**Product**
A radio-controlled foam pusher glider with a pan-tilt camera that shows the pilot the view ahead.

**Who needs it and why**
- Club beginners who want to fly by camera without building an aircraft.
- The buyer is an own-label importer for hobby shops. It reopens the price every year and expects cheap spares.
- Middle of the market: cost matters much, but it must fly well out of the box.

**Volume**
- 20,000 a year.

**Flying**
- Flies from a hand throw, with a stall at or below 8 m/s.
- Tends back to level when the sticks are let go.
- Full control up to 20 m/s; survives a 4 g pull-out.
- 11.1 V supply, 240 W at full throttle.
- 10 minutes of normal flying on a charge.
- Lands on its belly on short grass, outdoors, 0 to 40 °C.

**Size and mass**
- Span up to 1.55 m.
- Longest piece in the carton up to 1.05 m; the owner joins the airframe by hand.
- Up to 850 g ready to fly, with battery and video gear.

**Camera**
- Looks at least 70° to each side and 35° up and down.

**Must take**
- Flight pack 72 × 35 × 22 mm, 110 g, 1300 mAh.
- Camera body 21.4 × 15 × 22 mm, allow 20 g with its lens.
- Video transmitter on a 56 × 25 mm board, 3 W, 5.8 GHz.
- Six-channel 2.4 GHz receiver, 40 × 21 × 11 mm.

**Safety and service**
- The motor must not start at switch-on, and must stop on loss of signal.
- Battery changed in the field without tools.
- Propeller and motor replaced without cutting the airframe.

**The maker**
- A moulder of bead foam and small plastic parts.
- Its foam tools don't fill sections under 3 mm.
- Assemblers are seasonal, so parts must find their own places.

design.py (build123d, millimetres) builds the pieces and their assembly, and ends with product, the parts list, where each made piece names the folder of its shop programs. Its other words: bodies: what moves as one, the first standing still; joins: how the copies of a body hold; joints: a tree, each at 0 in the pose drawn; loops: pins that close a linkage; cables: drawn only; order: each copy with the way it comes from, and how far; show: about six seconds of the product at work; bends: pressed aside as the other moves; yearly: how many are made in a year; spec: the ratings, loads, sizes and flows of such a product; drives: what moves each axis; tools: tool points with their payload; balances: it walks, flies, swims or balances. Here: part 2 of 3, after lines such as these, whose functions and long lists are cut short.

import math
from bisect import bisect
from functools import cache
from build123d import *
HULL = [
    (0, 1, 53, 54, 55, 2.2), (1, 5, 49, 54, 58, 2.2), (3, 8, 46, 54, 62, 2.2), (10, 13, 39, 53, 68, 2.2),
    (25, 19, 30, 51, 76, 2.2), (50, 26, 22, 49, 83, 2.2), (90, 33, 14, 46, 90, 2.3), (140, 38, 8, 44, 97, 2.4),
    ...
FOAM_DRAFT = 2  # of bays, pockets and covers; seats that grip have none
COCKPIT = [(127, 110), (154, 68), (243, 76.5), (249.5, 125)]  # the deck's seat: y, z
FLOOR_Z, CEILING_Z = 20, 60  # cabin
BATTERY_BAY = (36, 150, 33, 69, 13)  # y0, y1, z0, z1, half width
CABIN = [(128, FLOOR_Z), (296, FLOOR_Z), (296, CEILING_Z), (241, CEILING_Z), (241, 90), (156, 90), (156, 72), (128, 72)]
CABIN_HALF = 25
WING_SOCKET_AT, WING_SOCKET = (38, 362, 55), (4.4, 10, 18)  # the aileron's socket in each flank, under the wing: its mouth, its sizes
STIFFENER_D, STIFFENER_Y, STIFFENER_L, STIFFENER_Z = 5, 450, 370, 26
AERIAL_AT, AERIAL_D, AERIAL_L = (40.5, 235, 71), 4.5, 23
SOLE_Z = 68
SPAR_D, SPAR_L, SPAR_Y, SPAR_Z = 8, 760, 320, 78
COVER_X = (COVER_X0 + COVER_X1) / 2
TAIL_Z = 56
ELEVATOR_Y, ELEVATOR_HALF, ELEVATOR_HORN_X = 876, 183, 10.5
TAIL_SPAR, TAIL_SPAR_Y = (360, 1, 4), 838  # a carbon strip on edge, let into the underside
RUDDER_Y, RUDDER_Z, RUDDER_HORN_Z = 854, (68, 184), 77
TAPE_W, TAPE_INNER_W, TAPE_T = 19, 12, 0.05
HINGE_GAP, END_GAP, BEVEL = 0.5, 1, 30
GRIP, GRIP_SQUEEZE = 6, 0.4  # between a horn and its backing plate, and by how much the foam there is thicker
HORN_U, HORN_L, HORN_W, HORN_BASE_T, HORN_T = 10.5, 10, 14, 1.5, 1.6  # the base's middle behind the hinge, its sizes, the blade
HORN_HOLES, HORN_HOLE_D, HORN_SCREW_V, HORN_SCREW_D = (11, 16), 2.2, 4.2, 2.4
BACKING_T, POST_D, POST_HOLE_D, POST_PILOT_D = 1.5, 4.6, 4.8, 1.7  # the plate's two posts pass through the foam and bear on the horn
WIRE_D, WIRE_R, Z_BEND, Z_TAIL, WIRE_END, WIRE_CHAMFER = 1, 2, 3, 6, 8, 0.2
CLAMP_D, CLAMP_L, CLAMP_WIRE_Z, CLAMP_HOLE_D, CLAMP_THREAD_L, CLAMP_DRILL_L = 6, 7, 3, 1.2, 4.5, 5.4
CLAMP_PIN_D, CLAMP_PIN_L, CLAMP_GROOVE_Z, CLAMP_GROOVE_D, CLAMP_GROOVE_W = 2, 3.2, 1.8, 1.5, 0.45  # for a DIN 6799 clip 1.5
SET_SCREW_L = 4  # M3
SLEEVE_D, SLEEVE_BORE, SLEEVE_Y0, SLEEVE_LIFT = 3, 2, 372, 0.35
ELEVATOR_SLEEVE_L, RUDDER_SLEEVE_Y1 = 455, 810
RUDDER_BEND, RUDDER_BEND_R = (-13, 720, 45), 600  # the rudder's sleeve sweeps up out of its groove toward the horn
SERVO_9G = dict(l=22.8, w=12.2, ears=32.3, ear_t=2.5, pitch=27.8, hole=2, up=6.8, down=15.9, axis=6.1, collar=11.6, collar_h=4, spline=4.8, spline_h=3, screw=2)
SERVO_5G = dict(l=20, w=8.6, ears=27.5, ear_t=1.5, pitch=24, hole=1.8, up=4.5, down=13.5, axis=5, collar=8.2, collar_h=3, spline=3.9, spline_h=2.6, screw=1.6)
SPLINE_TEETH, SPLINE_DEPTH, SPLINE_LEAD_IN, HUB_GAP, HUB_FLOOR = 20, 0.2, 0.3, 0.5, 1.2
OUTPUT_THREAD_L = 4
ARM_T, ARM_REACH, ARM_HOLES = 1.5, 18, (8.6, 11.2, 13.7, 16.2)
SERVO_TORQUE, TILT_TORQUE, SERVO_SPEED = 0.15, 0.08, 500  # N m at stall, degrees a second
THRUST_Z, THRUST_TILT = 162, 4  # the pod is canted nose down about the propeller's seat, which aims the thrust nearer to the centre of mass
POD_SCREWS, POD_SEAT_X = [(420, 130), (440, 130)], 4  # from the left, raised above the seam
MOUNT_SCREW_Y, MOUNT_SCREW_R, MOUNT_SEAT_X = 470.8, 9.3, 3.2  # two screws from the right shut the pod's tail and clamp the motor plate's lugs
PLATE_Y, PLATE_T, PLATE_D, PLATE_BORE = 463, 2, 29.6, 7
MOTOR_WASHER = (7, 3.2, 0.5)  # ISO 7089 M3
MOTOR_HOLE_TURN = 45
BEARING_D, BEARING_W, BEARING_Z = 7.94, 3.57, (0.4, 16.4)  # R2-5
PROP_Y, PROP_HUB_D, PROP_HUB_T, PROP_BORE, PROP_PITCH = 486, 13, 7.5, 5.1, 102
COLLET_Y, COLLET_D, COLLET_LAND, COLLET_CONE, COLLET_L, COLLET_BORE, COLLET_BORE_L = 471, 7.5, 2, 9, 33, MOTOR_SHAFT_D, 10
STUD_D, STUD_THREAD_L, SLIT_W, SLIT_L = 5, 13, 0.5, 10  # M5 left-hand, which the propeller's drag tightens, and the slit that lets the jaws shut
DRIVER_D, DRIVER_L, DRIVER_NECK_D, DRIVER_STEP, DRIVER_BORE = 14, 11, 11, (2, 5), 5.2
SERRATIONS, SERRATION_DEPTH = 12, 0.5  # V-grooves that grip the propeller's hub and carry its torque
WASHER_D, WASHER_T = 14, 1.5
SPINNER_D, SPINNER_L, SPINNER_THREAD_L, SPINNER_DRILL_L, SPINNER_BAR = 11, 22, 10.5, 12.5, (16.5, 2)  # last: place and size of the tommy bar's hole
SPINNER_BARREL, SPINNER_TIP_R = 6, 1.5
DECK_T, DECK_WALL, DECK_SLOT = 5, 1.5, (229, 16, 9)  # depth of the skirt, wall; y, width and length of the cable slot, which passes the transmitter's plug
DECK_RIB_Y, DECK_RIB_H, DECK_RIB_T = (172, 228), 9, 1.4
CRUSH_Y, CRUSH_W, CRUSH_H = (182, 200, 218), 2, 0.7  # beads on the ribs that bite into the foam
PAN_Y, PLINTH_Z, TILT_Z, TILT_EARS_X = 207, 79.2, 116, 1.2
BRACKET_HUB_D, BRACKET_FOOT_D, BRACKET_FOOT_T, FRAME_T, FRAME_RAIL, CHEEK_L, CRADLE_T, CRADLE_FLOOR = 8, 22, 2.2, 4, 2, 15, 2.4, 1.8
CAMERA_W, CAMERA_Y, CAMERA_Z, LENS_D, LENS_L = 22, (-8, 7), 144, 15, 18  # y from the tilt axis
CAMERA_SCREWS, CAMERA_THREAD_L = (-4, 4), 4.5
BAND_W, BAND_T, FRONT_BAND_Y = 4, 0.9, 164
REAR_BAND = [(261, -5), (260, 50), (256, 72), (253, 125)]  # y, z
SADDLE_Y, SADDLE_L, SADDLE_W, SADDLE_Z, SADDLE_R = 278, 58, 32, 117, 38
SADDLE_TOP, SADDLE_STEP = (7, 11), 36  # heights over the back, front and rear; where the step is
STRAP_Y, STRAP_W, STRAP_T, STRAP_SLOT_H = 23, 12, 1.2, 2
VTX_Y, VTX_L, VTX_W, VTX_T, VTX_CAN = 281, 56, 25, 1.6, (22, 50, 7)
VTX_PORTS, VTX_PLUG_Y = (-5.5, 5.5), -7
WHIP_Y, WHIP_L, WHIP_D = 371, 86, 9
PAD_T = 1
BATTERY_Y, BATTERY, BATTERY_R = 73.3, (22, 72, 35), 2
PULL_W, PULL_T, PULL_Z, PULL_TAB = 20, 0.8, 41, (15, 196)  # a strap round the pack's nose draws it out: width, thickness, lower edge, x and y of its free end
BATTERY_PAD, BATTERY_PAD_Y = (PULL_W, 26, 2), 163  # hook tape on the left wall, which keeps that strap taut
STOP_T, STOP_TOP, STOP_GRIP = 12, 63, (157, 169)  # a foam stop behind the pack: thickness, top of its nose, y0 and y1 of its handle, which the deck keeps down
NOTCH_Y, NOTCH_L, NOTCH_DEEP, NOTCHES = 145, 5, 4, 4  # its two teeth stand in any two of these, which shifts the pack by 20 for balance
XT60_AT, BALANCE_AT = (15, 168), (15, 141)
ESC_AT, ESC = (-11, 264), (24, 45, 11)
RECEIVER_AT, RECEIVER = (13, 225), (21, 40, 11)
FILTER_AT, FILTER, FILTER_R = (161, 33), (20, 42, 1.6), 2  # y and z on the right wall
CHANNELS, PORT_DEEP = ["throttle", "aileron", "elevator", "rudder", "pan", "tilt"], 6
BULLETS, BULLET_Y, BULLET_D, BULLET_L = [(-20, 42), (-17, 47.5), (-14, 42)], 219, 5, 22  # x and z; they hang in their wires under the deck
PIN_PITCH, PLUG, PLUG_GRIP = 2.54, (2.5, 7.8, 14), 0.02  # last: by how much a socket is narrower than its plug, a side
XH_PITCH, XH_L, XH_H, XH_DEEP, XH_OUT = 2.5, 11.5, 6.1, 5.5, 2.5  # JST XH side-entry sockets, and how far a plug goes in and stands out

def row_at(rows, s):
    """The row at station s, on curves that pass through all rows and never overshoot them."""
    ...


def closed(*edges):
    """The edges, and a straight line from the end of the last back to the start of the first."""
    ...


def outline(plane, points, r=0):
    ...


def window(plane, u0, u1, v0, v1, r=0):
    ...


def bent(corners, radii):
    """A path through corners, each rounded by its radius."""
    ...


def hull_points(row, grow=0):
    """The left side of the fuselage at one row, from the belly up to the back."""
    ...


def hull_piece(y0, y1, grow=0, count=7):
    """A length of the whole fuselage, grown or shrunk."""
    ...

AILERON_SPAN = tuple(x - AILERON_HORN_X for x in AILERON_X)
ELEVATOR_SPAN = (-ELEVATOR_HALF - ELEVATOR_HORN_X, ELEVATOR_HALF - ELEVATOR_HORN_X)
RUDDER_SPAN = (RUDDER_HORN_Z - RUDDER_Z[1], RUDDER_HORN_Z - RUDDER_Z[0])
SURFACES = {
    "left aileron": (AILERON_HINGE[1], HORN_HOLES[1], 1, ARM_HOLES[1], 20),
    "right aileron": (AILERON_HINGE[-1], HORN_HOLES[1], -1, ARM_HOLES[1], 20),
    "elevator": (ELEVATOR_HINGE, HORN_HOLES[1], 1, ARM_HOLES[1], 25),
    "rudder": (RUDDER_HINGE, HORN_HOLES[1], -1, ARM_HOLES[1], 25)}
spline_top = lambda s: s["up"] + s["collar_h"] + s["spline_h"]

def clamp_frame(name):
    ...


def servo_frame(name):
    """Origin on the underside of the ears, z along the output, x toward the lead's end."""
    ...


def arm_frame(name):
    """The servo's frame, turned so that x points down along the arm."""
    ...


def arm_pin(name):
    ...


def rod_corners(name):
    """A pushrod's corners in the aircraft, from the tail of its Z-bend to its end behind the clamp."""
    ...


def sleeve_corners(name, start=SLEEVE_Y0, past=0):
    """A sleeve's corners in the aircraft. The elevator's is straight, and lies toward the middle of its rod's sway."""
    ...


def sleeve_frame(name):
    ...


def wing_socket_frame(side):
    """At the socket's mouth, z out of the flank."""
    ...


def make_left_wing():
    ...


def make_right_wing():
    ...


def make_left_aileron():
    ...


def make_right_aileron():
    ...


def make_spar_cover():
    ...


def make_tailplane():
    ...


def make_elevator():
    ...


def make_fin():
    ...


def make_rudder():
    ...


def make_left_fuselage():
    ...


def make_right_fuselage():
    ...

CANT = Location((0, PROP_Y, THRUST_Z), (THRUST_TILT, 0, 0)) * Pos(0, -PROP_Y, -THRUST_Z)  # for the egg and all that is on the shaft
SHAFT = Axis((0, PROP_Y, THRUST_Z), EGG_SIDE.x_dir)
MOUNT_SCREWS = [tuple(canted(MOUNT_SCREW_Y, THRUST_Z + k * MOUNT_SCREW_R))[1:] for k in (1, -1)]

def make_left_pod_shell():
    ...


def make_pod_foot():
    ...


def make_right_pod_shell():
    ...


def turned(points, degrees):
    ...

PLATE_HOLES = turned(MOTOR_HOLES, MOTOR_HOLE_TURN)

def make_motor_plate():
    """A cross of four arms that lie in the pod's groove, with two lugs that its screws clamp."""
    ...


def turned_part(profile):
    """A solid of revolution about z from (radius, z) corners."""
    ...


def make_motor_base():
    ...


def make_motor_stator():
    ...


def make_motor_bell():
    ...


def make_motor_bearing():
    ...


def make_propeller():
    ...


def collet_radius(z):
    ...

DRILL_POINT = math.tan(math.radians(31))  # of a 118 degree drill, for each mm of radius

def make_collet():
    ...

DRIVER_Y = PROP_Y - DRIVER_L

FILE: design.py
DRIVER_MOUTH = 2 * collet_radius(DRIVER_Y - COLLET_Y)
DRIVER_CONE = (DRIVER_MOUTH - DRIVER_BORE) * COLLET_CONE / (COLLET_D - STUD_D)


def make_prop_driver():
    vee = outline(Plane.YZ, [(0, DRIVER_L - SERRATION_DEPTH), (2 * SERRATION_DEPTH, DRIVER_L + SERRATION_DEPTH), (-2 * SERRATION_DEPTH, DRIVER_L + SERRATION_DEPTH)])
    with BuildPart() as groove:
        extrude(vee.moved(Pos(DRIVER_BORE / 2 - 0.5, 0, 0)), DRIVER_D / 2, dir=(1, 0, 0))
    with BuildPart() as driver:
        add(turned_part([(DRIVER_MOUTH / 2, 0), (DRIVER_NECK_D / 2 - 0.4, 0), (DRIVER_NECK_D / 2, 0.4), (DRIVER_NECK_D / 2, DRIVER_STEP[0]), (DRIVER_D / 2, DRIVER_STEP[1]), (DRIVER_D / 2, DRIVER_L),
                         (DRIVER_BORE / 2, DRIVER_L), (DRIVER_BORE / 2, DRIVER_CONE)]))
        with PolarLocations(0, SERRATIONS):
            add(groove.part, mode=Mode.SUBTRACT)
    return driver.part


def make_prop_washer():
    return turned_part([(DRIVER_BORE / 2, 0), (WASHER_D / 2, 0), (WASHER_D / 2, WASHER_T), (DRIVER_BORE / 2, WASHER_T)])


def make_spinner_nut():
    r, core = SPINNER_D / 2, 2.1
    with BuildPart() as nut:
        with BuildSketch(Plane.XZ):
            with BuildLine():
                Polyline((SPINNER_TIP_R, SPINNER_L), (0, SPINNER_L), (0, SPINNER_DRILL_L + core * DRILL_POINT), (core, SPINNER_DRILL_L), (core, SPINNER_THREAD_L),
                         (STUD_D / 2, SPINNER_THREAD_L), (STUD_D / 2, 0), (r, 0), (r, SPINNER_BARREL))
                TangentArc((r, SPINNER_BARREL), (SPINNER_TIP_R, SPINNER_L), tangent=(0, 1))
            make_face()
        revolve(axis=Axis.Z)
        with Locations(Location((0, 0, SPINNER_BAR[0]), (0, 90, 0))):
            Cylinder(SPINNER_BAR[1] / 2, 2 * SPINNER_D, mode=Mode.SUBTRACT)
    return nut.part


# ======================================================================== hinges, horns and rods

def tape(length):
    """Two films as one piece: the outer lies flat across the gap, the inner lines the V and sticks to it there, so that either way one of them takes the load in shear"""
    t, gap, leg = TAPE_T / 2, HINGE_GAP, TAPE_INNER_W / 2 - HINGE_GAP
    x, z = gap + (leg - 1) * math.sin(math.radians(BEVEL)), -1 - (leg - 1) * math.cos(math.radians(BEVEL))
    flap = [(TAPE_W / 2, t), (TAPE_W / 2, -t), (gap + t, -t), (gap + t, -1), (x + t, z), (x - t, z), (gap - t, -1), (gap - t, -t)]
    panel = [(t - gap, -t), (t - gap, -leg), (-t - gap, -leg), (-t - gap, -t), (-TAPE_W / 2, -t), (-TAPE_W / 2, t)]
    with BuildPart() as strips:
        extrude(outline(Plane.XZ, flap + panel), length / 2 - 1, both=True)
    return strips.part


def make_aileron_hinge():
    return tape(AILERON_SPAN[1] - AILERON_SPAN[0])


def make_elevator_hinge():
    return tape(2 * ELEVATOR_HALF)


def make_rudder_hinge():
    return tape(RUDDER_Z[1] - RUDDER_Z[0])


def make_horn():
    """In the hinge's frame; its holes stand over the hinge line."""
    across, front, rear, tip = Plane.XZ, HORN_U - HORN_L / 2, HORN_U + HORN_L / 2, HORN_HOLES[1] + 3
    with BuildPart() as horn:
        extrude(window(across, front, rear, 0, HORN_BASE_T), HORN_W / 2, both=True, taper=0.5)
        with BuildSketch(across) as blade:
            Polygon((front + 0.5, 1), (rear - 0.5, 1), (rear - 0.5, 3), (2.2, tip), (-3, tip), (-3, HORN_HOLES[0] - 2.5), (front + 0.5, 3), align=None)
            fillet([v for v in blade.vertices() if v.Y > 5], 2)
            with Locations(*[(0, w) for w in HORN_HOLES]):
                Circle(HORN_HOLE_D / 2, mode=Mode.SUBTRACT)
        extrude(amount=HORN_T / 2, both=True)
        with Locations((HORN_U, HORN_SCREW_V), (HORN_U, -HORN_SCREW_V)):
            Cylinder(HORN_SCREW_D / 2, 4, mode=Mode.SUBTRACT)
    return horn.part


def make_backing_plate():
    with BuildPart() as plate:
        with BuildSketch():
            RectangleRounded(HORN_L, HORN_W, 1.5)
        extrude(amount=BACKING_T)
        with BuildSketch():
            with Locations((0, HORN_SCREW_V), (0, -HORN_SCREW_V)):
                Circle(POST_D / 2)
        extrude(amount=-GRIP, taper=1)
        with Locations((0, HORN_SCREW_V), (0, -HORN_SCREW_V)):
            Cylinder(POST_PILOT_D / 2, 3 * GRIP, mode=Mode.SUBTRACT)
    return plate.part


CLAMP_HOLE_Z = CLAMP_WIRE_Z + (CLAMP_HOLE_D - WIRE_D) / 2


def make_rod_clamp():
    r, pin, groove, core = CLAMP_D / 2, CLAMP_PIN_D / 2, CLAMP_GROOVE_D / 2, 1.25
    with BuildPart() as clamp:
        add(turned_part([(0, -CLAMP_PIN_L), (pin - 0.2, -CLAMP_PIN_L), (pin, 0.2 - CLAMP_PIN_L), (pin, -CLAMP_GROOVE_Z - CLAMP_GROOVE_W), (groove, -CLAMP_GROOVE_Z - CLAMP_GROOVE_W),
                         (groove, -CLAMP_GROOVE_Z), (pin, -CLAMP_GROOVE_Z), (pin, 0), (r, 0), (r, CLAMP_L - 0.3), (r - 0.3, CLAMP_L), (1.5, CLAMP_L), (1.5, CLAMP_L - CLAMP_THREAD_L),
                         (core, CLAMP_L - CLAMP_THREAD_L), (core, CLAMP_L - CLAMP_DRILL_L), (0, CLAMP_L - CLAMP_DRILL_L - core * DRILL_POINT)]))
        with Locations(Location((0, 0, CLAMP_HOLE_Z), (0, 90, 0))):
            Cylinder(CLAMP_HOLE_D / 2, 2 * CLAMP_D, mode=Mode.SUBTRACT)
    return clamp.part


def rod_frame(name):
    """x along the rod where it passes through its clamp, z along the cross leg of its Z-bend."""
    corners = rod_corners(name)
    return Plane(arm_pin(name), (corners[-1] - corners[-2]).normalized(), (corners[2] - corners[1]).normalized())


def rod_path(name):
    return [rod_frame(name).to_local_coords(p) for p in rod_corners(name)]


def rod_radii(name):
    """Centre-line radius of each bend: tight in the Z, wide in the kinks."""
    return [WIRE_R, WIRE_R] + {"elevator": [10 * WIRE_R], "rudder": [RUDDER_BEND_R, 10 * WIRE_R]}.get(name, [])


def pushrod(name):
    corners = rod_path(name)
    with BuildPart() as rod:
        with BuildSketch(Plane(corners[0], z_dir=corners[1] - corners[0])):
            Circle(WIRE_D / 2)
        sweep(path=bent(corners, rod_radii(name)))
        chamfer(rod.faces().filter_by(GeomType.PLANE).edges(), WIRE_CHAMFER)
    return rod.part


def make_aileron_link():
    return pushrod("left aileron")


def make_elevator_pushrod():
    return pushrod("elevator")


def make_rudder_pushrod():
    return pushrod("rudder")


def tube(d, bore, length):
    with BuildPart() as part:
        with BuildSketch():
            Circle(d / 2)
            Circle(bore / 2, mode=Mode.SUBTRACT)
        extrude(amount=length)
    return part.part


def make_elevator_sleeve():
    return tube(SLEEVE_D, SLEEVE_BORE, ELEVATOR_SLEEVE_L)


def rudder_sleeve_path():
    return [sleeve_frame("rudder").to_local_coords(p) for p in sleeve_corners("rudder")]


def make_rudder_sleeve():
    with BuildPart() as sleeve:
        with BuildSketch():
            Circle(SLEEVE_D / 2)
            Circle(SLEEVE_BORE / 2, mode=Mode.SUBTRACT)
        sweep(path=bent(rudder_sleeve_path(), [RUDDER_BEND_R]))
    return sleeve.part


def make_tail_spar():
    return block(TAIL_SPAR)


def make_spar():
    return tube(SPAR_D, SPAR_D - 2, SPAR_L)


def make_boom_stiffener():
    return tube(STIFFENER_D, STIFFENER_D - 2, STIFFENER_L)


# ======================================================================== servos

def serration(s, plane, play=0):
    """The 20-tooth spline of a servo's output."""
    radii = (s["spline"] / 2 + play, s["spline"] / 2 - SPLINE_DEPTH + play)
    return outline(plane, [turned([(radii[k % 2], 0)], k * 180 / SPLINE_TEETH)[0] for k in range(2 * SPLINE_TEETH)])


def ear_holes(s):
    return [(s["axis"] - s["l"] / 2 + k * s["pitch"] / 2, 0) for k in (-1, 1)]


def servo_case(s):
    mid, low = s["axis"] - s["l"] / 2, (Align.CENTER, Align.CENTER, Align.MIN)
    with BuildPart() as case:
        with BuildSketch(Plane.XY.offset(-s["down"])):
            with Locations((mid, 0)):
                RectangleRounded(s["l"], s["w"], 0.6)
        extrude(amount=s["up"] + s["down"])
        for z in (s["up"] / 2 + 0.5, 5 - s["down"]):  # seams of lid and floor
            with BuildSketch(Plane.XY.offset(z)):
                with Locations((mid, 0)):
                    Rectangle(s["l"] + 1, s["w"] + 1)
                    Rectangle(s["l"] - 0.5, s["w"] - 0.5, mode=Mode.SUBTRACT)
            extrude(amount=0.25, mode=Mode.SUBTRACT)
        with BuildSketch():
            with Locations((mid, 0)):
                RectangleRounded(s["ears"], s["w"], 1)
            with Locations(*ear_holes(s)):
                Circle(s["hole"] / 2, mode=Mode.SUBTRACT)
        extrude(amount=s["ear_t"])
        with Locations((0, 0, s["up"])):
            Cylinder(s["collar"] / 2, s["collar_h"], align=low)
            with Locations((-0.57 * s["collar"], 0)):
                Cylinder(0.24 * s["collar"], s["collar_h"], align=low)
        with Locations((0, 0, s["up"] + s["collar_h"] - 2)):
            Cylinder(s["spline"] / 2 + 0.05, 3, align=low, mode=Mode.SUBTRACT)
    return case.part


def servo_output(s):
    collar_top = s["up"] + s["collar_h"]
    with BuildPart() as output:
        with Locations((0, 0, collar_top - 1)):
            Cylinder(s["spline"] / 2, 2)
        extrude(serration(s, Plane.XY.offset(collar_top)), s["spline_h"])
        with Locations((0, 0, spline_top(s))):
            Hole(s["screw"] / 2, OUTPUT_THREAD_L)
    return output.part


def make_servo_case():
    return servo_case(SERVO_9G)


def make_servo_output():
    return servo_output(SERVO_9G)


def make_tilt_servo_case():
    return servo_case(SERVO_5G)


def make_tilt_servo_output():
    return servo_output(SERVO_5G)


def spline_socket(s, plane, floor=HUB_FLOOR):
    """The socket for a servo's spline with its lead-in and the hole for its screw; the plane lies on the spline's end."""
    with BuildPart() as socket:
        extrude(serration(s, plane), HUB_GAP - s["spline_h"])
        with BuildSketch(plane.offset(HUB_GAP - s["spline_h"])):
            Circle(s["spline"] / 2 + SPLINE_LEAD_IN - SPLINE_DEPTH / 2)
        extrude(amount=2 * SPLINE_LEAD_IN, taper=45)
        with BuildSketch(plane):
            Circle(s["screw"] / 2 + 0.1)
        extrude(amount=floor)
    return socket.part


def make_servo_arm():
    s, top = SERVO_9G, spline_top(SERVO_9G)
    with BuildPart() as arm:
        with BuildSketch(Plane.XY.offset(top + HUB_FLOOR)):
            Circle(s["spline"] / 2 + 1.2)
        extrude(amount=HUB_GAP - s["spline_h"] - HUB_FLOOR)
        with BuildSketch(Plane.XY.offset(top + HUB_FLOOR)):
            Polygon((0, -2.8), (ARM_REACH - 1.7, -1.7), (ARM_REACH - 1.7, 1.7), (0, 2.8), align=None)
            with Locations((ARM_REACH - 1.7, 0)):
                Circle(1.7)
            with Locations(*[(r, 0) for r in ARM_HOLES]):
                Circle(WIRE_D / 2 + 0.05, mode=Mode.SUBTRACT)
        extrude(amount=-ARM_T)
        add(spline_socket(s, Plane.XY.offset(top)), mode=Mode.SUBTRACT)
    return arm.part


# ======================================================================== deck and camera mount

def cockpit_line(lift):
    """The deck's seat, moved out of the foam by lift."""
    lines = []
    for a, b in zip(COCKPIT, COCKPIT[1:]):
        way = (Vector(b) - Vector(a)).normalized()
        lines.append((Vector(a) + Vector(-way.Y, way.X) * lift, way))
    meet = lambda p, u, q, v: p + u * ((q - p).cross(v).Z / u.cross(v).Z)
    corners = [lines[0][0], *(meet(*a, *b) for a, b in zip(lines, lines[1:])), lines[-1][0] + lines[-1][1] * math.dist(*COCKPIT[-2:])]
    return [(p.X, p.Y) for p in corners]


def cockpit_layer(low, high):
    with BuildPart() as layer:
        extrude(outline(Plane.YZ, cockpit_line(low) + cockpit_line(high)[::-1]), 60, both=True)
    return layer.part


def floor_z(y, lift=DECK_T):
    (y0, z0), (y1, z1) = cockpit_line(lift)[1:3]
    return z0 + (z1 - z0) * (y - y0) / (y1 - y0)


PAN_SERVO = Plane((0, PAN_Y, PLINTH_Z), (1, 0, 0), (0, 0, 1))
TILT_SERVO = Plane((TILT_EARS_X, PAN_Y, TILT_Z), (0, 0, 1), (1, 0, 0))
DECK_ENDS = (COCKPIT[0][0] - 7, COCKPIT[-1][0] + 7)


def deck_plinth(plane, grow):
    mid = SERVO_9G["axis"] - SERVO_9G["l"] / 2
    return window(plane, mid - SERVO_9G["ears"] / 2 - grow, mid + SERVO_9G["ears"] / 2 + grow, -SERVO_9G["w"] / 2 - grow, SERVO_9G["w"] / 2 + grow, 2)


@cache
def deck_outside():
    with BuildPart() as deck:
        add(hull_piece(*DECK_ENDS))
        add(cockpit_layer(0, DECK_T), mode=Mode.INTERSECT)
        extrude(deck_plinth(PAN_SERVO, 1.5), -3)
    return deck.part


def deck_fittings():
    """Screw bosses for the pan servo, and two ribs whose beads wedge the deck into the cockpit."""
    with BuildPart() as fittings:
        with BuildSketch(PAN_SERVO.offset(-1)):
            with Locations(*ear_holes(SERVO_9G)):
                Circle(2.7)
        extrude(amount=-6, taper=1)
        for side in (1, -1):
            x, top, low = side * (CABIN_HALF - 0.1), floor_z(DECK_RIB_Y[1]), floor_z(DECK_RIB_Y[0]) - DECK_RIB_H
            extrude(window(Plane.XY.offset(top), *sorted((x, x - side * DECK_RIB_T)), *DECK_RIB_Y), low - top, taper=0.5)
            bead = [(CABIN_HALF - 0.6, top), (CABIN_HALF - 0.6, low + 0.5), (CABIN_HALF + CRUSH_H, low + 4), (CABIN_HALF + CRUSH_H + 0.1, top)]
            for y in CRUSH_Y:
                extrude(outline(Plane.XZ.offset(-y), [(side * u, z) for u, z in bead]), CRUSH_W / 2, both=True)
    return fittings.part


@cache
def deck_room():
    with BuildPart() as room:
        add(hull_piece(*DECK_ENDS, -DECK_WALL))
        add(cockpit_layer(-12, DECK_T - DECK_WALL), mode=Mode.INTERSECT)
    return room.part


def deck_openings():
    s = SERVO_9G
    with BuildPart() as openings:
        with BuildSketch(PAN_SERVO.offset(5)):
            with Locations((s["axis"] - s["l"] / 2, 0)):
                RectangleRounded(s["l"] + 0.5, s["w"] + 0.5, 0.5)
            with Locations(*ear_holes(s)):
                Circle(0.8)
            with Locations((0, DECK_SLOT[0] - PAN_Y)):
                RectangleRounded(*DECK_SLOT[1:], 2)
        extrude(amount=-13)
    return openings.part


def make_deck():
    with BuildPart() as deck:
        add(deck_outside())
        add(deck_room(), mode=Mode.SUBTRACT)
        add(deck_fittings() & deck_room())
        add(deck_openings(), mode=Mode.SUBTRACT)
    return deck.part


PAN_TOP = PLINTH_Z + spline_top(SERVO_9G)
FRAME_X = TILT_EARS_X + SERVO_5G["ear_t"]


def make_pan_bracket():
    """About the end of the pan servo's spline: a round foot, and a frame with two cheeks that takes the tilt servo."""
    s, axis, half = SERVO_5G, TILT_Z - PAN_TOP, SERVO_5G["w"] / 2 + 0.15
    ears, face = [(0, axis + u) for u, _ in ear_holes(s)], Plane.YZ.offset(FRAME_X)
    rim, hub, low = BRACKET_FOOT_D / 2, BRACKET_HUB_D / 2, HUB_GAP - SERVO_9G["spline_h"]
    with BuildPart() as bracket:
        add(turned_part([(0, HUB_FLOOR), (half + 1, HUB_FLOOR), (rim, 0), (rim, HUB_FLOOR - BRACKET_FOOT_T), (hub, HUB_FLOOR - BRACKET_FOOT_T), (hub, low), (0, low)]))
        with BuildSketch(face) as frame:
            add(window(Plane.XY, -half - FRAME_RAIL, half + FRAME_RAIL, 0, ears[1][1] + 2.6))
            fillet(frame.vertices().group_by(Axis.Y)[-1], 3)
        extrude(amount=FRAME_T, taper=1)
        for side in (1, -1):
            extrude(window(face, *sorted((side * half, side * (half + FRAME_RAIL))), 0, axis + s["axis"]), -CHEEK_L, taper=1)
        extrude(window(face.offset(FRAME_T), -half - 0.07, half + 0.07, axis + s["axis"] - s["l"] - 0.2, axis + s["axis"] + 0.2), -FRAME_T, taper=1, mode=Mode.SUBTRACT)
        with BuildSketch(face):
            with Locations(*ears):
                Circle(0.7)
        extrude(amount=FRAME_T, mode=Mode.SUBTRACT)
        add(spline_socket(SERVO_9G, Plane.XY), mode=Mode.SUBTRACT)
    return bracket.part


CRADLE_X = TILT_EARS_X + spline_top(SERVO_5G) + CRADLE_FLOOR - CRADLE_T
CAMERA_UP, CAMERA_MID = CAMERA_Z - TILT_Z, sum(CAMERA_Y) / 2


def make_camera_cradle():
    """About the tilt axis: a hub on the spline, an arm up the camera's side and a ledge under it."""
    s, inner, ledge = SERVO_5G, Plane.YZ.offset(CRADLE_X), CAMERA_UP - CAMERA_W / 2
    with BuildPart() as cradle:
        with BuildSketch(inner) as arm:
            Polygon((-4, 0), (4, 0), (CAMERA_MID + 6, ledge - 3), (CAMERA_MID + 6, CAMERA_UP + 8), (CAMERA_MID - 6, CAMERA_UP + 8), (CAMERA_MID - 6, ledge - 3), align=None)
            fillet(arm.vertices().group_by(Axis.Y)[-1], 3)
            Circle(4.2)
            with Locations(*[(CAMERA_MID, CAMERA_UP + z) for z in CAMERA_SCREWS]):
                Circle(1.1, mode=Mode.SUBTRACT)
        extrude(amount=CRADLE_T)
        with BuildSketch(inner):
            Circle(s["spline"] / 2 + 1.3)
        extrude(amount=CRADLE_T - CRADLE_FLOOR - s["spline_h"] + HUB_GAP)
        extrude(window(inner, CAMERA_MID - 5.5, CAMERA_MID + 5.5, ledge - CRADLE_T, ledge), -14, taper=0.5)
        add(spline_socket(s, inner.offset(CRADLE_T - CRADLE_FLOOR), CRADLE_FLOOR), mode=Mode.SUBTRACT)
    return cradle.part


def make_camera():
    """About the middle of its body; it looks toward -y."""
    deep, front = CAMERA_Y[1] - CAMERA_Y[0], Plane.XZ.offset((CAMERA_Y[1] - CAMERA_Y[0]) / 2)
    with BuildPart() as camera:
        Box(2 * CRADLE_X, deep, CAMERA_W)
        fillet(camera.edges().filter_by(Axis.Y), 3)
        chamfer(camera.faces().filter_by(Axis.Y).edges(), 0.8)
        with BuildSketch(front):
            Circle(LENS_D / 2 + 1)
        extrude(amount=6, taper=12)
        with BuildSketch(front):
            Circle(6)  # M12 x 0.5 lens mount
        extrude(amount=8)
        with BuildSketch(front.offset(8)):
            Circle(LENS_D / 2)
        extrude(amount=LENS_L - 8)
        chamfer(camera.edges().filter_by(GeomType.CIRCLE).sort_by(Axis.Y)[0], 0.6)
        with BuildSketch(front.offset(LENS_L)):
            Circle(LENS_D / 2 - 1.8)
        extrude(amount=-1.5, taper=50, mode=Mode.SUBTRACT)
        with BuildSketch(Plane.YZ.offset(CRADLE_X)):
            with Locations(*[(0, z) for z in CAMERA_SCREWS]):
                Circle(1)
        extrude(amount=-CAMERA_THREAD_L, mode=Mode.SUBTRACT)
    return camera.part


def make_front_band():
    """Round the belly and across the deck's floor."""
    def loop(y, grow):
        _, half, _, mid, back, full = row = row_at(HULL, y)
        z = floor_z(y) + grow
        left = hull_points(row, grow)[:11] + [Vector((half + grow) * (1 - ((z - mid) / (back + grow - mid)) ** full) ** (1 / full), y, z)]
        return closed(Edge.make_spline([Vector(-p.X, y, p.Z) for p in left[:0:-1]] + left))

    with BuildPart() as band:
        add(Solid.make_loft([loop(FRONT_BAND_Y + k * BAND_W / 2, BAND_T) for k in (-1, 1)], ruled=True))
        add(Solid.make_loft([loop(FRONT_BAND_Y + k * (BAND_W / 2 + 0.5), -0.02) for k in (-1, 1)], ruled=True), mode=Mode.SUBTRACT)
    return band.part


def make_rear_band():
    """Round the fuselage and over the receiver's aerial."""
    def loop(y, grow):
        left = hull_points(row_at(HULL, y), grow)
        rod = [Vector(AERIAL_AT[0] + x, y, AERIAL_AT[2] + z) for a in (-12, 20) for x, z in turned([(AERIAL_D / 2 + grow + 0.05, 0)], a)]
        ring = Edge.make_spline(left[12:] + [Vector(-p.X, y, p.Z) for p in left[-2:0:-1]] + left[:9], parameters=list(range(29)))
        return closed(ring, Edge.make_line(ring @ 1, rod[0]), Edge.make_tangent_arc(rod[0], rod[0] - ring @ 1, rod[1]))

    y0, y1 = REAR_BAND[-1][0] - BAND_W, REAR_BAND[0][0] + BAND_W
    with BuildPart() as band:
        add(Solid.make_loft([loop(y, BAND_T) for y in (y0, y1)], ruled=True))
        add(Solid.make_loft([loop(y, -0.05) for y in (y0 - 1, y1 + 1)], ruled=True), mode=Mode.SUBTRACT)
        extrude(outline(Plane.YZ, [(y - BAND_W / 2, z) for y, z in REAR_BAND] + [(y + BAND_W / 2, z) for y, z in REAR_BAND[::-1]]), 60, both=True, mode=Mode.INTERSECT)
    return band.part


def make_receiver_aerial():
    with BuildPart() as aerial:
        Cylinder(AERIAL_D / 2, AERIAL_L, align=(Align.CENTER, Align.CENTER, Align.MIN))
        fillet(aerial.edges().filter_by(GeomType.CIRCLE), 1.2)
    return aerial.part


# ======================================================================== video transmitter
# Origin on the fuselage's back, under the saddle's front end.

SADDLE_DROP = SADDLE_R - math.sqrt(SADDLE_R ** 2 - (SADDLE_W / 2 - 1) ** 2)
STRAP_SLOT = (STRAP_Y - 0.5, STRAP_Y + STRAP_W + 0.5)
VTX_Z = SADDLE_TOP[1]


def make_saddle():
    with BuildPart() as saddle:
        extrude(outline(Plane.YZ, [(0, -SADDLE_DROP), (SADDLE_L, -SADDLE_DROP), (SADDLE_L, SADDLE_TOP[1]), (SADDLE_STEP, SADDLE_TOP[1]), (SADDLE_STEP, SADDLE_TOP[0]), (0, SADDLE_TOP[0])]), SADDLE_W / 2, both=True)
        with Locations(Location((0, SADDLE_L / 2, -SADDLE_R), (90, 0, 0))):
            Cylinder(SADDLE_R, SADDLE_L, mode=Mode.SUBTRACT)
        extrude(window(Plane.YZ, *STRAP_SLOT, -5, STRAP_SLOT_H), SADDLE_W, both=True, mode=Mode.SUBTRACT)
    return saddle.part


def make_transmitter_board():
    y0 = VTX_Y - SADDLE_Y
    with BuildPart() as board:
        extrude(window(Plane.XY.offset(VTX_Z), -VTX_W / 2, VTX_W / 2, y0, y0 + VTX_L, 1), VTX_T)
        extrude(window(Plane.XY.offset(SADDLE_TOP[0]), -VTX_W / 2 + 1, VTX_W / 2 - 1, y0 + 1, y0 + 20), VTX_Z - SADDLE_TOP[0])  # regulator and channel switch
    return board.part


VTX_AXIS = VTX_Z + VTX_T + VTX_CAN[2] / 2
VTX_END = VTX_Y - SADDLE_Y + VTX_L


def transmitter_tongue(less=0):
    with BuildPart() as tongue:
        extrude(window(Plane.XY.offset(VTX_Z + VTX_T + 1 + less), less - 4, 4 - less, 0, VTX_END + 5 - VTX_CAN[1]), 3.5 - 2 * less)
    return tongue.part


def make_transmitter_module():
    w, length, high = VTX_CAN
    with BuildPart() as module:
        extrude(window(Plane.XY.offset(VTX_Z + VTX_T), -w / 2, w / 2, VTX_END - 1 - length, VTX_END - 1, 1), high)
        fillet(module.faces().sort_by(Axis.Z)[-1].edges(), 0.8)
        with BuildSketch(Plane.XZ.offset(1 - VTX_END)):
            with Locations((0, VTX_AXIS)):
                Circle(6.35 / 2)  # SMA socket, 1/4-36
        extrude(amount=-9)
        with Locations(*[(x, 0, 0) for x in VTX_PORTS]):
            add(transmitter_tongue(PLUG_GRIP), mode=Mode.SUBTRACT)
    return module.part


def make_transmitter_plug():
    """On the board's front edge."""
    with BuildPart() as plug:
        extrude(window(Plane.XY.offset(VTX_Z + VTX_T), -5, 5, VTX_PLUG_Y, VTX_END - 1 - VTX_CAN[1], 0.5), 5.5)
        extrude(window(Plane.XY.offset(VTX_Z + VTX_T + 5.5), -1.5, 1.5, -4, 5), 1)
        add(transmitter_tongue())
    return plug.part


def make_video_aerial():
    """About the SMA socket's axis, from the end of its nut."""
    elbow, r = WHIP_Y - SADDLE_Y - VTX_END - 3, WHIP_D / 2
    with BuildPart() as aerial:
        with BuildSketch(Plane.XZ):
            Circle(r)
        extrude(amount=-elbow - r + 1)
        fillet(aerial.edges().filter_by(GeomType.CIRCLE).sort_by(Axis.Y)[-1], 2)
        with Locations((0, elbow, 0)):
            add(turned_part([(0, -r + 1), (r - 1.2, -r + 1), (r - 0.6, -r + 2), (r - 0.6, 9), (r, 10), (r, 16), (r - 1.1, WHIP_L - 5), (r - 0.7, WHIP_L - 4.5), (r - 0.7, WHIP_L - 1), (r - 2, WHIP_L), (0, WHIP_L)]))
        with BuildSketch(Plane.XZ):
            Circle(6.35 / 2)
        extrude(amount=-5, mode=Mode.SUBTRACT)
    return aerial.part


def make_strap():
    def loop(grow):
        w, top = SADDLE_W / 2 + grow, VTX_Z + VTX_T + VTX_CAN[2] + grow
        return outline(Plane.XZ.offset(-STRAP_Y), [(-w, STRAP_SLOT_H - grow), (w, STRAP_SLOT_H - grow), (w, VTX_Z + 1 + grow / 3), (VTX_CAN[0] / 2 + 0.3 + grow / 2, top),
                                                   (-VTX_CAN[0] / 2 - 0.3 - grow / 2, top), (-w, VTX_Z + 1 + grow / 3)], grow)

    with BuildPart() as strap:
        extrude(loop(STRAP_T), -STRAP_W)
        extrude(loop(0), -STRAP_W, mode=Mode.SUBTRACT)
    return strap.part


# ======================================================================== electrics in the cabin

def block(size, r=0):
    with BuildPart() as part:
        Box(*size, align=(Align.CENTER, Align.CENTER, Align.MIN))
        if r:
            fillet(part.edges(), r)
    return part.part


PACK_ENDS = (BATTERY_Y - BATTERY[1] / 2, BATTERY_Y + BATTERY[1] / 2)


def make_battery():
    return block(BATTERY, BATTERY_R)


def make_battery_pad():
    return block(BATTERY_PAD)


def make_battery_strap():
    """Glued to the bay's right wall at its mouth, it runs round the pack's nose and back to the hook tape, and ends in a tab under the deck."""
    side, nose, mouth, pad = BATTERY_BAY[4] - PULL_T / 2, PACK_ENDS[0] - PULL_T / 2, CABIN[0][0], CABIN_HALF - BATTERY_PAD[2] - PULL_T / 2
    with BuildPart() as strap:
        with BuildSketch(Plane.XY.offset(PULL_Z)):
            with BuildLine():
                FilletPolyline((-side, mouth), (-side, nose), (side, nose), (side, mouth + 3), (pad, BATTERY_PAD_Y - BATTERY_PAD[1] / 2 - 1), (pad, BATTERY_PAD_Y + BATTERY_PAD[1] / 2 + 1), PULL_TAB, radius=2.5)
                offset(amount=PULL_T / 2)
            make_face()
        extrude(amount=PULL_W)
    return strap.part

def make_battery_stop():
    """Lifted out of its notches by the handle and drawn aft, it frees the pack."""
    nose, sole, top = PACK_ENDS[1], BATTERY_BAY[2] + 1, [(y, floor_z(y, DECK_T - DECK_WALL - 0.2)) for y in STOP_GRIP[::-1]]
    teeth = [(NOTCH_Y + k * NOTCH_L, FLOOR_Z - NOTCH_DEEP * low) for k, low in ((0, 1), (1, 1), (1, 0), (2, 0), (2, 1), (3, 1))]
    with BuildPart() as stop:
        with BuildSketch(Plane.YZ) as side:
            Polygon((nose, sole), (NOTCH_Y, sole), *teeth, (teeth[-1][0], STOP_TOP - 20), (STOP_GRIP[1], STOP_TOP - 10), *top, (STOP_GRIP[0], STOP_TOP), (nose, STOP_TOP), align=None)
            fillet([v for v in side.vertices() if v.Y > FLOOR_Z + 1], 3)
            fillet(side.vertices().group_by(Axis.Y)[0], 1)
        extrude(amount=STOP_T / 2, both=True, taper=FOAM_DRAFT)
    return stop.part


def make_foam_pad():
    return block((16, 32, PAD_T))


def make_board_pad():
    return block((14, 20, 2 * PAD_T))


def xt60(length):
    with BuildPart() as housing:
        extrude(outline(Plane.XZ, [(-7.8, 0), (5, 0), (7.8, 2.6), (7.8, 5.4), (5, 8), (-7.8, 8)], 0.5), length)
    return housing.part


def xt60_tongue(less=0):
    w, low, high = 6.8 - less, 1 + less, 7 - less
    return outline(Plane.XZ, [(-w, low), (w - 2.2, low), (w, low + 2), (w, high - 2), (w - 2.2, high), (-w, high)])


def make_battery_plug():
    with BuildPart() as plug:
        add(xt60(8))
        extrude(xt60_tongue(), -7)
    return plug.part


def make_controller_plug():
    with BuildPart() as plug:
        with Locations((0, 16, 0)):
            add(xt60(16))
        extrude(xt60_tongue(PLUG_GRIP), -7, mode=Mode.SUBTRACT)
    return plug.part


def make_speed_controller():
    w, length, high = ESC
    with BuildPart() as controller:
        extrude(window(Plane.XY, -w / 2, w / 2, 9 - length / 2, length / 2, 1.5), high - 2)
        fillet(controller.faces().sort_by(Axis.Z)[-1].edges(), 1)
        extrude(window(Plane.XY.offset(high - 2), 2 - w / 2, w / 2 - 2, 14 - length / 2, length / 2 - 4, 1), 2)  # heat spreader
        with Locations(Location((0, 6 - length / 2, high / 2), (90, 0, 0))):
            Cylinder(high / 2, 12)  # capacitor
    return controller.part


def port(k):
    """A channel's socket in the receiver's top: x and y."""
    return (k - (len(CHANNELS) - 1) / 2) * PIN_PITCH, RECEIVER[1] / 2 - 6


def plug_outline(plane, less=0):
    """A three-pin servo plug at 2.54 pitch, keyed by two cut corners."""
    t, w = PLUG[0] / 2 - less, PLUG[1] / 2 - less
    return outline(plane, [(-t, -w), (t - 0.6, -w), (t, 0.6 - w), (t, w - 0.6), (t - 0.6, w), (-t, w)])


def make_servo_plug():
    with BuildPart() as plug:
        extrude(plug_outline(Plane.XY), PLUG[2])
    return plug.part


def make_receiver():
    with BuildPart() as receiver:
        add(block(RECEIVER, 1))
        for k in range(len(CHANNELS)):
            extrude(plug_outline(Plane((*port(k), RECEIVER[2])), PLUG_GRIP), -PORT_DEEP, mode=Mode.SUBTRACT)
    return receiver.part


def make_y_lead_socket():
    """One of the Y-lead's two ends, about its mouth."""
    with BuildPart() as socket:
        Box(*WING_SOCKET, align=(Align.CENTER, Align.CENTER, Align.MAX))
        extrude(plug_outline(Plane.XY, PLUG_GRIP), -PORT_DEEP, mode=Mode.SUBTRACT)
    return socket.part


def make_bullet_connector():
    with BuildPart() as bullet:
        Cylinder(BULLET_D / 2, BULLET_L, rotation=(90, 0, 0))
        chamfer(bullet.edges().filter_by(GeomType.CIRCLE), 0.8)
    return bullet.part


def xh_plug(pins, less=0):
    """JST XH housing with its two key ribs; the socket's mouth is y = 0 and the plug goes in toward +y."""
    half = (pins - 1) * XH_PITCH / 2 + 1.6
    with BuildPart() as plug:
        extrude(window(Plane.XY.offset(0.8 + less), less - half, half - less, -XH_OUT, XH_DEEP), 4.1 - 2 * less)
        for x in (1.2 - half, half - 1.2):
            extrude(window(Plane.XY.offset(4.5), x - 0.4, x + 0.4, -XH_OUT, XH_DEEP), 1)
    return plug.part


def xh_socket(pins):
    half = (pins - 1) * XH_PITCH / 2 + 2.45
    with BuildPart() as socket:
        extrude(window(Plane.XY, -half, half, 0, XH_L), XH_H)
        add(xh_plug(pins, PLUG_GRIP), mode=Mode.SUBTRACT)
    return socket.part


def make_balance_plug():
    return xh_plug(4)


def make_video_socket():
    return xh_socket(2)


def make_video_plug():
    return xh_plug(2)


def make_filter_board():
    with BuildPart() as board:
        with BuildSketch():
            RectangleRounded(*FILTER[:2], FILTER_R)
        extrude(amount=FILTER[2])
    return board.part


# ======================================================================== screws and clips

def pan_screw(d, length, head, high, point):
    with BuildPart() as screw:
        add(turned_part([(0, -length), (0.2 if point else 0.38 * d, -length), (d / 2, (0.8 if point else 0.12) * d - length), (d / 2, 0), (head / 2, 0), (head / 2, high / 2), (0.32 * head, high), (0, high)]))
        with Locations((0, 0, high)):
            Box(0.5 * head, 0.12 * head, high, mode=Mode.SUBTRACT)
            Box(0.12 * head, 0.5 * head, high, mode=Mode.SUBTRACT)
    return screw.part


def make_servo_screw():
    return pan_screw(2, 8, 3.8, 1.66, True)


def make_long_screw():
    return pan_screw(2.2, 9.5, 4.2, 1.8, True)


def make_short_screw():
    return pan_screw(2.2, 6.5, 4.2, 1.8, True)


def make_ear_screw():
    return pan_screw(1.7, 5, 3.2, 1.4, True)


def make_arm_screw():
    return pan_screw(2, 4, 4, 1.6, False)


def make_camera_screw():
    return pan_screw(2, 6, 4, 1.6, False)


def make_hub_screw():
    return pan_screw(1.6, 5, 3.2, 1.3, False)


def make_motor_screw():
    with BuildPart() as screw:
        add(turned_part([(0, -6), (1.15, -6), (1.5, -5.64), (1.5, 0), (2.85, 0), (2.85, 0.25), (2.6, 0.66), (1.15, 1.65), (0, 1.65)]))
        with BuildSketch(Plane.XY.offset(1.65)):
            RegularPolygon(1, 6, major_radius=False)
        extrude(amount=-1.1, mode=Mode.SUBTRACT)
    return screw.part


def make_motor_washer():
    return tube(*MOTOR_WASHER)


def make_set_screw():
    with BuildPart() as screw:
        add(turned_part([(0, -SET_SCREW_L), (1.15, -SET_SCREW_L), (1.5, 0.35 - SET_SCREW_L), (1.5, 0), (0, 0)]))
        with BuildSketch():
            RegularPolygon(0.75, 6, major_radius=False)
        extrude(amount=-1.5, mode=Mode.SUBTRACT)
    return screw.part


def make_clip():
    with BuildPart() as clip:
        with BuildSketch():
            Circle(2)
            Circle(CLAMP_GROOVE_D / 2, mode=Mode.SUBTRACT)
            Rectangle(3, 1.28, align=(Align.MIN, Align.CENTER), mode=Mode.SUBTRACT)
        extrude(amount=0.4)
    return clip.part


# ======================================================================== places

def facing(origin, x_dir, z_dir):
    return Plane(origin, x_dir, z_dir).location


def aft(y, z=THRUST_Z, x=0):
    """For a piece whose z points aft."""
    return facing((x, y, z), (1, 0, 0), (0, 1, 0))


def on_hinge(name, *local):
    return SURFACES[name][0].location * Pos(*local)


def mid_span(name, span):
    return on_hinge(name, 0, sum(span) / 2 * (-1 if name == "right aileron" else 1), 0)


def clamp_place(name):
    return facing(clamp_frame(name).origin, rod_frame(name).x_dir, clamp_frame(name).z_dir)


def link_place(name):
    return rod_frame(name).location


def floor_rise(x):
    """The draft lifts a bay's floor toward each side."""
    return (abs(x) + 1) * math.tan(math.radians(FOAM_DRAFT))


def on_floor(x, y, lift=0):
    return Location((x, y, FLOOR_Z + floor_rise(x)), (0, -math.copysign(FOAM_DRAFT, x), 0)) * Pos(0, 0, lift)


PLATE = CANT * aft(PLATE_Y)
MOTOR = CANT * facing((0, PLATE_Y, THRUST_Z), (1, 0, 0), (0, -1, 0)) * Rot(0, 0, -MOTOR_HOLE_TURN)
SHAFT_UP = lambda y: CANT * facing((0, y, THRUST_Z), (0, 0, 1), (0, 1, 0))
WASHER_Y = PROP_Y + PROP_HUB_T
TILT_AXIS = Vector(0, PAN_Y, TILT_Z)
CAMERA_AT = TILT_AXIS + Vector(0, CAMERA_MID, CAMERA_UP)
BACK = Pos(0, SADDLE_Y, SADDLE_Z)
RECEIVER_PLACE, ESC_PLACE = on_floor(*RECEIVER_AT, PAD_T), on_floor(*ESC_AT, PAD_T) * Rot(0, 0, 180)
PORTS = {name: RECEIVER_PLACE * Pos(*port(k), RECEIVER[2] - PORT_DEEP) for k, name in enumerate(CHANNELS)}
WING_PLUGS = {side: wing_socket_frame(side).offset(-PORT_DEEP).location for side in (1, -1)}
FILTER_PLACE = facing((2 * PAD_T - CABIN_HALF, *FILTER_AT), (0, 0, 1), (1, 0, 0))
FILTER_IN, FILTER_OUT = (FILTER_PLACE * Rot(0, 0, turn) * Pos(0, -FILTER[1] / 2, FILTER[2]) for turn in (0, 180))
XT60, BALANCE = on_floor(*XT60_AT), on_floor(*BALANCE_AT, -0.8)  # the one plug that is pulled for every pack lies under the deck
sideways = lambda x, y, z: facing((x, y, z), (0, 1, 0), (1, 0, 0))

if __name__ == "__main__":
    servo_case_9g, servo_output_9g, servo_arm, horn, backing_plate = make_servo_case(), make_servo_output(), make_servo_arm(), make_horn(), make_backing_plate()
    rod_clamp, set_screw, clip, aileron_link, aileron_hinge, spar_cover = make_rod_clamp(), make_set_screw(), make_clip(), make_aileron_link(), make_aileron_hinge(), make_spar_cover()
    servo_screw, long_screw, short_screw, ear_screw, arm_screw = make_servo_screw(), make_long_screw(), make_short_screw(), make_ear_screw(), make_arm_screw()
    camera_screw, motor_screw, motor_washer = make_camera_screw(), make_motor_screw(), make_motor_washer()
    video_socket, video_plug, y_lead_socket = make_video_socket(), make_video_plug(), make_y_lead_socket()
    bearing, foam_pad, servo_plug, bullet, transmitter_plug = make_motor_bearing(), make_foam_pad(), make_servo_plug(), make_bullet_connector(), make_transmitter_plug()
    assembly = Compound(children=[
        Location() * make_left_fuselage(),  # Left fuselage-1
        Location() * make_right_fuselage(),  # Right fuselage-1
        aft(STIFFENER_Y, STIFFENER_Z) * make_boom_stiffener(),  # Boom stiffener-1
        Location() * make_left_wing(),  # Left wing-1
        Location() * make_right_wing(),  # Right wing-1
        sideways(-SPAR_L / 2, SPAR_Y, SPAR_Z) * make_spar(),  # Spar-1
        *[Pos(side * COVER_X, SPAR_Y, SOLE_Z) * spar_cover for side in (1, -1)],  # Spar cover
        Location() * make_left_aileron(),  # Left aileron-1
        Location() * make_right_aileron(),  # Right aileron-1
        Location() * make_tailplane(),  # Tailplane-1
        Pos(0, TAIL_SPAR_Y, TAIL_Z - TAIL_SPAR[2]) * make_tail_spar(),  # Tail spar-1
        Location() * make_elevator(),  # Elevator-1
        Location() * make_fin(),  # Fin-1
        Location() * make_rudder(),  # Rudder-1
        *[mid_span(name, AILERON_SPAN) * aileron_hinge for name in ("left aileron", "right aileron")],  # Aileron hinge
        mid_span("elevator", ELEVATOR_SPAN) * make_elevator_hinge(),  # Elevator hinge-1
        mid_span("rudder", RUDDER_SPAN) * make_rudder_hinge(),  # Rudder hinge-1
        *[on_hinge(name, 0, 0, 0) * horn for name in SURFACES],  # Horn
        *[on_hinge(name, HORN_U, 0, -GRIP) * Rot(180, 0, 0) * backing_plate for name in SURFACES],  # Backing plate
        *[on_hinge(name, HORN_U, v, HORN_BASE_T - 0.03) * short_screw for name in SURFACES for v in (HORN_SCREW_V, -HORN_SCREW_V)],  # Horn screw
        *[clamp_place(name) * rod_clamp for name in SURFACES],  # Rod clamp
        *[clamp_place(name) * Pos(0, 0, CLAMP_WIRE_Z + WIRE_D / 2 + SET_SCREW_L) * set_screw for name in SURFACES],  # Set screw
        *[clamp_place(name) * Pos(0, 0, 0.02 - CLAMP_GROOVE_Z - CLAMP_GROOVE_W) * clip for name in SURFACES],  # Clip
        *[link_place(name) * aileron_link for name in ("left aileron", "right aileron")],  # Aileron link
        link_place("elevator") * make_elevator_pushrod(),  # Elevator pushrod-1
        link_place("rudder") * make_rudder_pushrod(),  # Rudder pushrod-1
        sleeve_frame("elevator").location * make_elevator_sleeve(),  # Elevator sleeve-1
        sleeve_frame("rudder").location * make_rudder_sleeve(),  # Rudder sleeve-1
        *[frame.location * servo_case_9g for frame in (*map(servo_frame, SURFACES), PAN_SERVO)],  # Servo case
        *[frame.location * servo_output_9g for frame in (*map(arm_frame, SURFACES), PAN_SERVO)],  # Servo output
        *[arm_frame(name).location * servo_arm for name in SURFACES],  # Servo arm
        *[frame.offset(spline_top(SERVO_9G) + HUB_FLOOR).location * arm_screw for frame in (*map(arm_frame, SURFACES), PAN_SERVO)],  # Arm screw
        Location() * make_left_pod_shell(),  # Left pod shell-1
        Location() * make_pod_foot(),  # Pod foot-1
        Location() * make_right_pod_shell(),  # Right pod shell-1
        *[sideways(POD_SEAT_X, y, z) * long_screw for y, z in POD_SCREWS],  # Pod screw
        *[sideways(-MOUNT_SEAT_X, y, z) * Rot(180, 0, 0) * long_screw for y, z in MOUNT_SCREWS],  # Pod screw
        PLATE * make_motor_plate(),  # Motor plate-1
        MOTOR * make_motor_base(),  # Motor base-1
        MOTOR * make_motor_stator(),  # Motor stator-1
        MOTOR * make_motor_bell(),  # Motor bell-1
        *[MOTOR * Pos(0, 0, z) * bearing for z in BEARING_Z],  # Motor bearing
        *[PLATE * Pos(x, y, PLATE_T) * motor_washer for x, y in PLATE_HOLES],  # Motor washer
        *[PLATE * Pos(x, y, PLATE_T + MOTOR_WASHER[2]) * motor_screw for x, y in PLATE_HOLES],  # Motor screw
        SHAFT_UP(COLLET_Y) * make_collet(),  # Collet-1
        SHAFT_UP(DRIVER_Y) * make_prop_driver(),  # Prop driver-1
        SHAFT_UP(PROP_Y) * make_propeller(),  # Propeller-1
        SHAFT_UP(WASHER_Y) * make_prop_washer(),  # Prop washer-1
        SHAFT_UP(WASHER_Y + WASHER_T) * make_spinner_nut(),  # Spinner nut-1
        Location() * make_deck(),  # Deck-1
        *[PAN_SERVO.location * Pos(x, y, SERVO_9G["ear_t"]) * servo_screw for x, y in ear_holes(SERVO_9G)],  # Pan servo screw
        Pos(0, PAN_Y, PAN_TOP) * make_pan_bracket(),  # Pan bracket-1
        TILT_SERVO.location * make_tilt_servo_case(),  # Tilt servo case-1
        TILT_SERVO.location * make_tilt_servo_output(),  # Tilt servo output-1
        *[TILT_SERVO.location * Pos(x, y, 0) * Rot(180, 0, 0) * ear_screw for x, y in ear_holes(SERVO_5G)],  # Tilt servo screw
        Pos(TILT_AXIS) * make_camera_cradle(),  # Camera cradle-1
        sideways(CRADLE_X + CRADLE_T, PAN_Y, TILT_Z) * make_hub_screw(),  # Cradle screw-1
        Pos(CAMERA_AT) * make_camera(),  # Camera-1
        *[sideways(CRADLE_X + CRADLE_T, CAMERA_AT.Y, CAMERA_Z + z) * camera_screw for z in CAMERA_SCREWS],  # Camera screw
        Location() * make_front_band(),  # Front band-1
        Location() * make_rear_band(),  # Rear band-1
        aft(AERIAL_AT[1], AERIAL_AT[2], AERIAL_AT[0]) * make_receiver_aerial(),  # Receiver aerial-1
        BACK * make_saddle(),  # Saddle-1
        BACK * make_transmitter_board(),  # Transmitter board-1
        BACK * make_transmitter_module(),  # Transmitter module-1
        *[BACK * Pos(x, 0, 0) * transmitter_plug for x in VTX_PORTS],  # Transmitter plug
        BACK * Pos(0, VTX_END + 3, VTX_AXIS) * make_video_aerial(),  # Video aerial-1
        BACK * make_strap(),  # Strap-1
        Pos(0, BATTERY_Y, BATTERY_BAY[2] + floor_rise(BATTERY[0] / 2 - BATTERY_R)) * make_battery(),  # Battery-1
        Location() * make_battery_strap(),  # Battery strap-1
        facing((CABIN_HALF, BATTERY_PAD_Y, PULL_Z + PULL_W / 2), (0, 0, 1), (-1, 0, 0)) * make_battery_pad(),  # Battery pad-1
        Location() * make_battery_stop(),  # Battery stop-1
        XT60 * make_battery_plug(),  # Battery plug-1
        XT60 * make_controller_plug(),  # Controller plug-1
        BALANCE * make_balance_plug(),  # Balance plug-1
        ESC_PLACE * make_speed_controller(),  # Speed controller-1
        RECEIVER_PLACE * make_receiver(),  # Receiver-1
        *[on_floor(x, y - 4 * (x < 0)) * foam_pad for x, y in (ESC_AT, RECEIVER_AT)],  # Foam pad
        FILTER_PLACE * make_filter_board(),  # Filter board-1
        *[place * video_socket for place in (FILTER_IN, FILTER_OUT)],  # Video socket
        *[place * video_plug for place in (FILTER_IN, FILTER_OUT)],  # Video plug
        FILTER_PLACE * Pos(0, 0, -2 * PAD_T) * make_board_pad(),  # Board pad-1
        *[wing_socket_frame(side).location * y_lead_socket for side in (1, -1)],  # Y-lead socket
        *[place * servo_plug for place in (*PORTS.values(), *WING_PLUGS.values())],  # Servo plug
        *[Pos(x, BULLET_Y, z) * bullet for x, z in BULLETS],  # Bullet connector
    ])


# ======================================================================== the product

WHITE, BLACK, GLOSS = "#f2f2f4 plastic", "black plastic", "#0b0b0d plastic"
SERVO, TILT_UNIT = "micro servo 9 g, 5 V, brass output with 20-tooth spline, 0.15 N m", "sub-micro servo 5 g, 5 V, brass output with 20-tooth spline, 0.08 N m"
OUTRUNNER = "brushless outrunner motor 2212, 1900 KV, 11.1 V 22 A, 28 A for 30 s, shaft 3.175"
ADAPTER = "of a collet propeller adapter for clockwise propellers, 3.175 to M5 left-hand"
VIDEO = "video transmitter 5.8 GHz, 12 V 3 W"
FILM = {"bought": "hinge tape, polyester film 0.05, strips of 19 and 12", "material": "PET", "finish": WHITE, "flexible": True}


def made(folder, material, finish, **more):
    return {"folder": folder, "material": material, "finish": finish, **more}


def bought(name, material, finish, grams, **more):
    return {"bought": name, "material": material, "finish": finish, "grams": grams, **more}


def thread(d, pitch, a, b, male=False, **hand):
    return {"male": male, "d": d, "pitch": pitch, "from": list(a), "to": list(b), **hand}


def xyz(v):
    return [round(c, 4) for c in v]


def swing(name):
    """The servo's turn that gives a surface its throw."""
    _, hole, _, arm, throw = SURFACES[name]
    return round(math.degrees(math.asin(hole / arm * math.sin(math.radians(throw)))))


NUMBER = {name: k + 1 for k, name in enumerate(SURFACES)}
FLAP = {"left aileron": "Left aileron-1", "right aileron": "Right aileron-1", "elevator": "Elevator-1", "rudder": "Rudder-1"}
FIXED = {"left aileron": "Left wing-1", "right aileron": "Right wing-1", "elevator": "Tailplane-1", "rudder": "Fin-1"}
HINGE = {"left aileron": "Aileron hinge-1", "right aileron": "Aileron hinge-2", "elevator": "Elevator hinge-1", "rudder": "Rudder hinge-1"}
ROD = {"left aileron": "Aileron link-1", "right aileron": "Aileron link-2", "elevator": "Elevator pushrod-1", "rudder": "Rudder pushrod-1"}
SEAT = {"left aileron": "Left wing-1", "right aileron": "Right wing-1", "elevator": "Left fuselage-1", "rudder": "Right fuselage-1"}
AIR_MOMENT = {"left aileron": 15, "right aileron": 15, "elevator": 52, "rudder": 10}  # N mm on each hinge at full throw and 20 m/s
LEFT, RIGHT = "Left fuselage-1", "Right fuselage-1"
UP, DOWN, AFT, AHEAD, PORT, STARBOARD = [0, 0, 1], [0, 0, -1], [0, 1, 0], [0, -1, 0], [1, 0, 0], [-1, 0, 0]

bodies = {"airframe": [LEFT, RIGHT],
          "propeller": ["Motor bell-1", "Collet-1", "Prop driver-1", "Propeller-1", "Prop washer-1", "Spinner nut-1"],
          "pan head": ["Servo output-5", "Arm screw-5", "Pan bracket-1", "Tilt servo case-1", "Tilt servo screw-1", "Tilt servo screw-2"],
          "camera": ["Tilt servo output-1", "Camera cradle-1", "Cradle screw-1", "Camera-1", "Camera screw-1", "Camera screw-2"]}
joints = [{"name": "propeller", "type": "hinge", "on": "airframe", "moves": "propeller", "at": xyz(PLATE.position), "axis": xyz(-SHAFT.direction)},
          {"name": "pan", "type": "hinge", "on": "airframe", "moves": "pan head", "at": [0, PAN_Y, PAN_TOP], "axis": UP, "range": [-80, 80]},
          {"name": "tilt", "type": "hinge", "on": "pan head", "moves": "camera", "at": [CRADLE_X, PAN_Y, TILT_Z], "axis": PORT, "range": [-40, 40]}]
drives = [{"joint": "propeller", "by": ["Motor stator-1", "Motor bell-1"], "rated": 0.1, "peak": 0.13, "speed": 102000},
          {"joint": "pan", "by": ["Servo case-5", "Servo output-5"], "rated": SERVO_TORQUE / 3, "peak": SERVO_TORQUE, "speed": SERVO_SPEED},
          {"joint": "tilt", "by": ["Tilt servo case-1", "Tilt servo output-1"], "rated": round(TILT_TORQUE / 3, 3), "peak": TILT_TORQUE, "speed": SERVO_SPEED}]
loops, joins = [], []
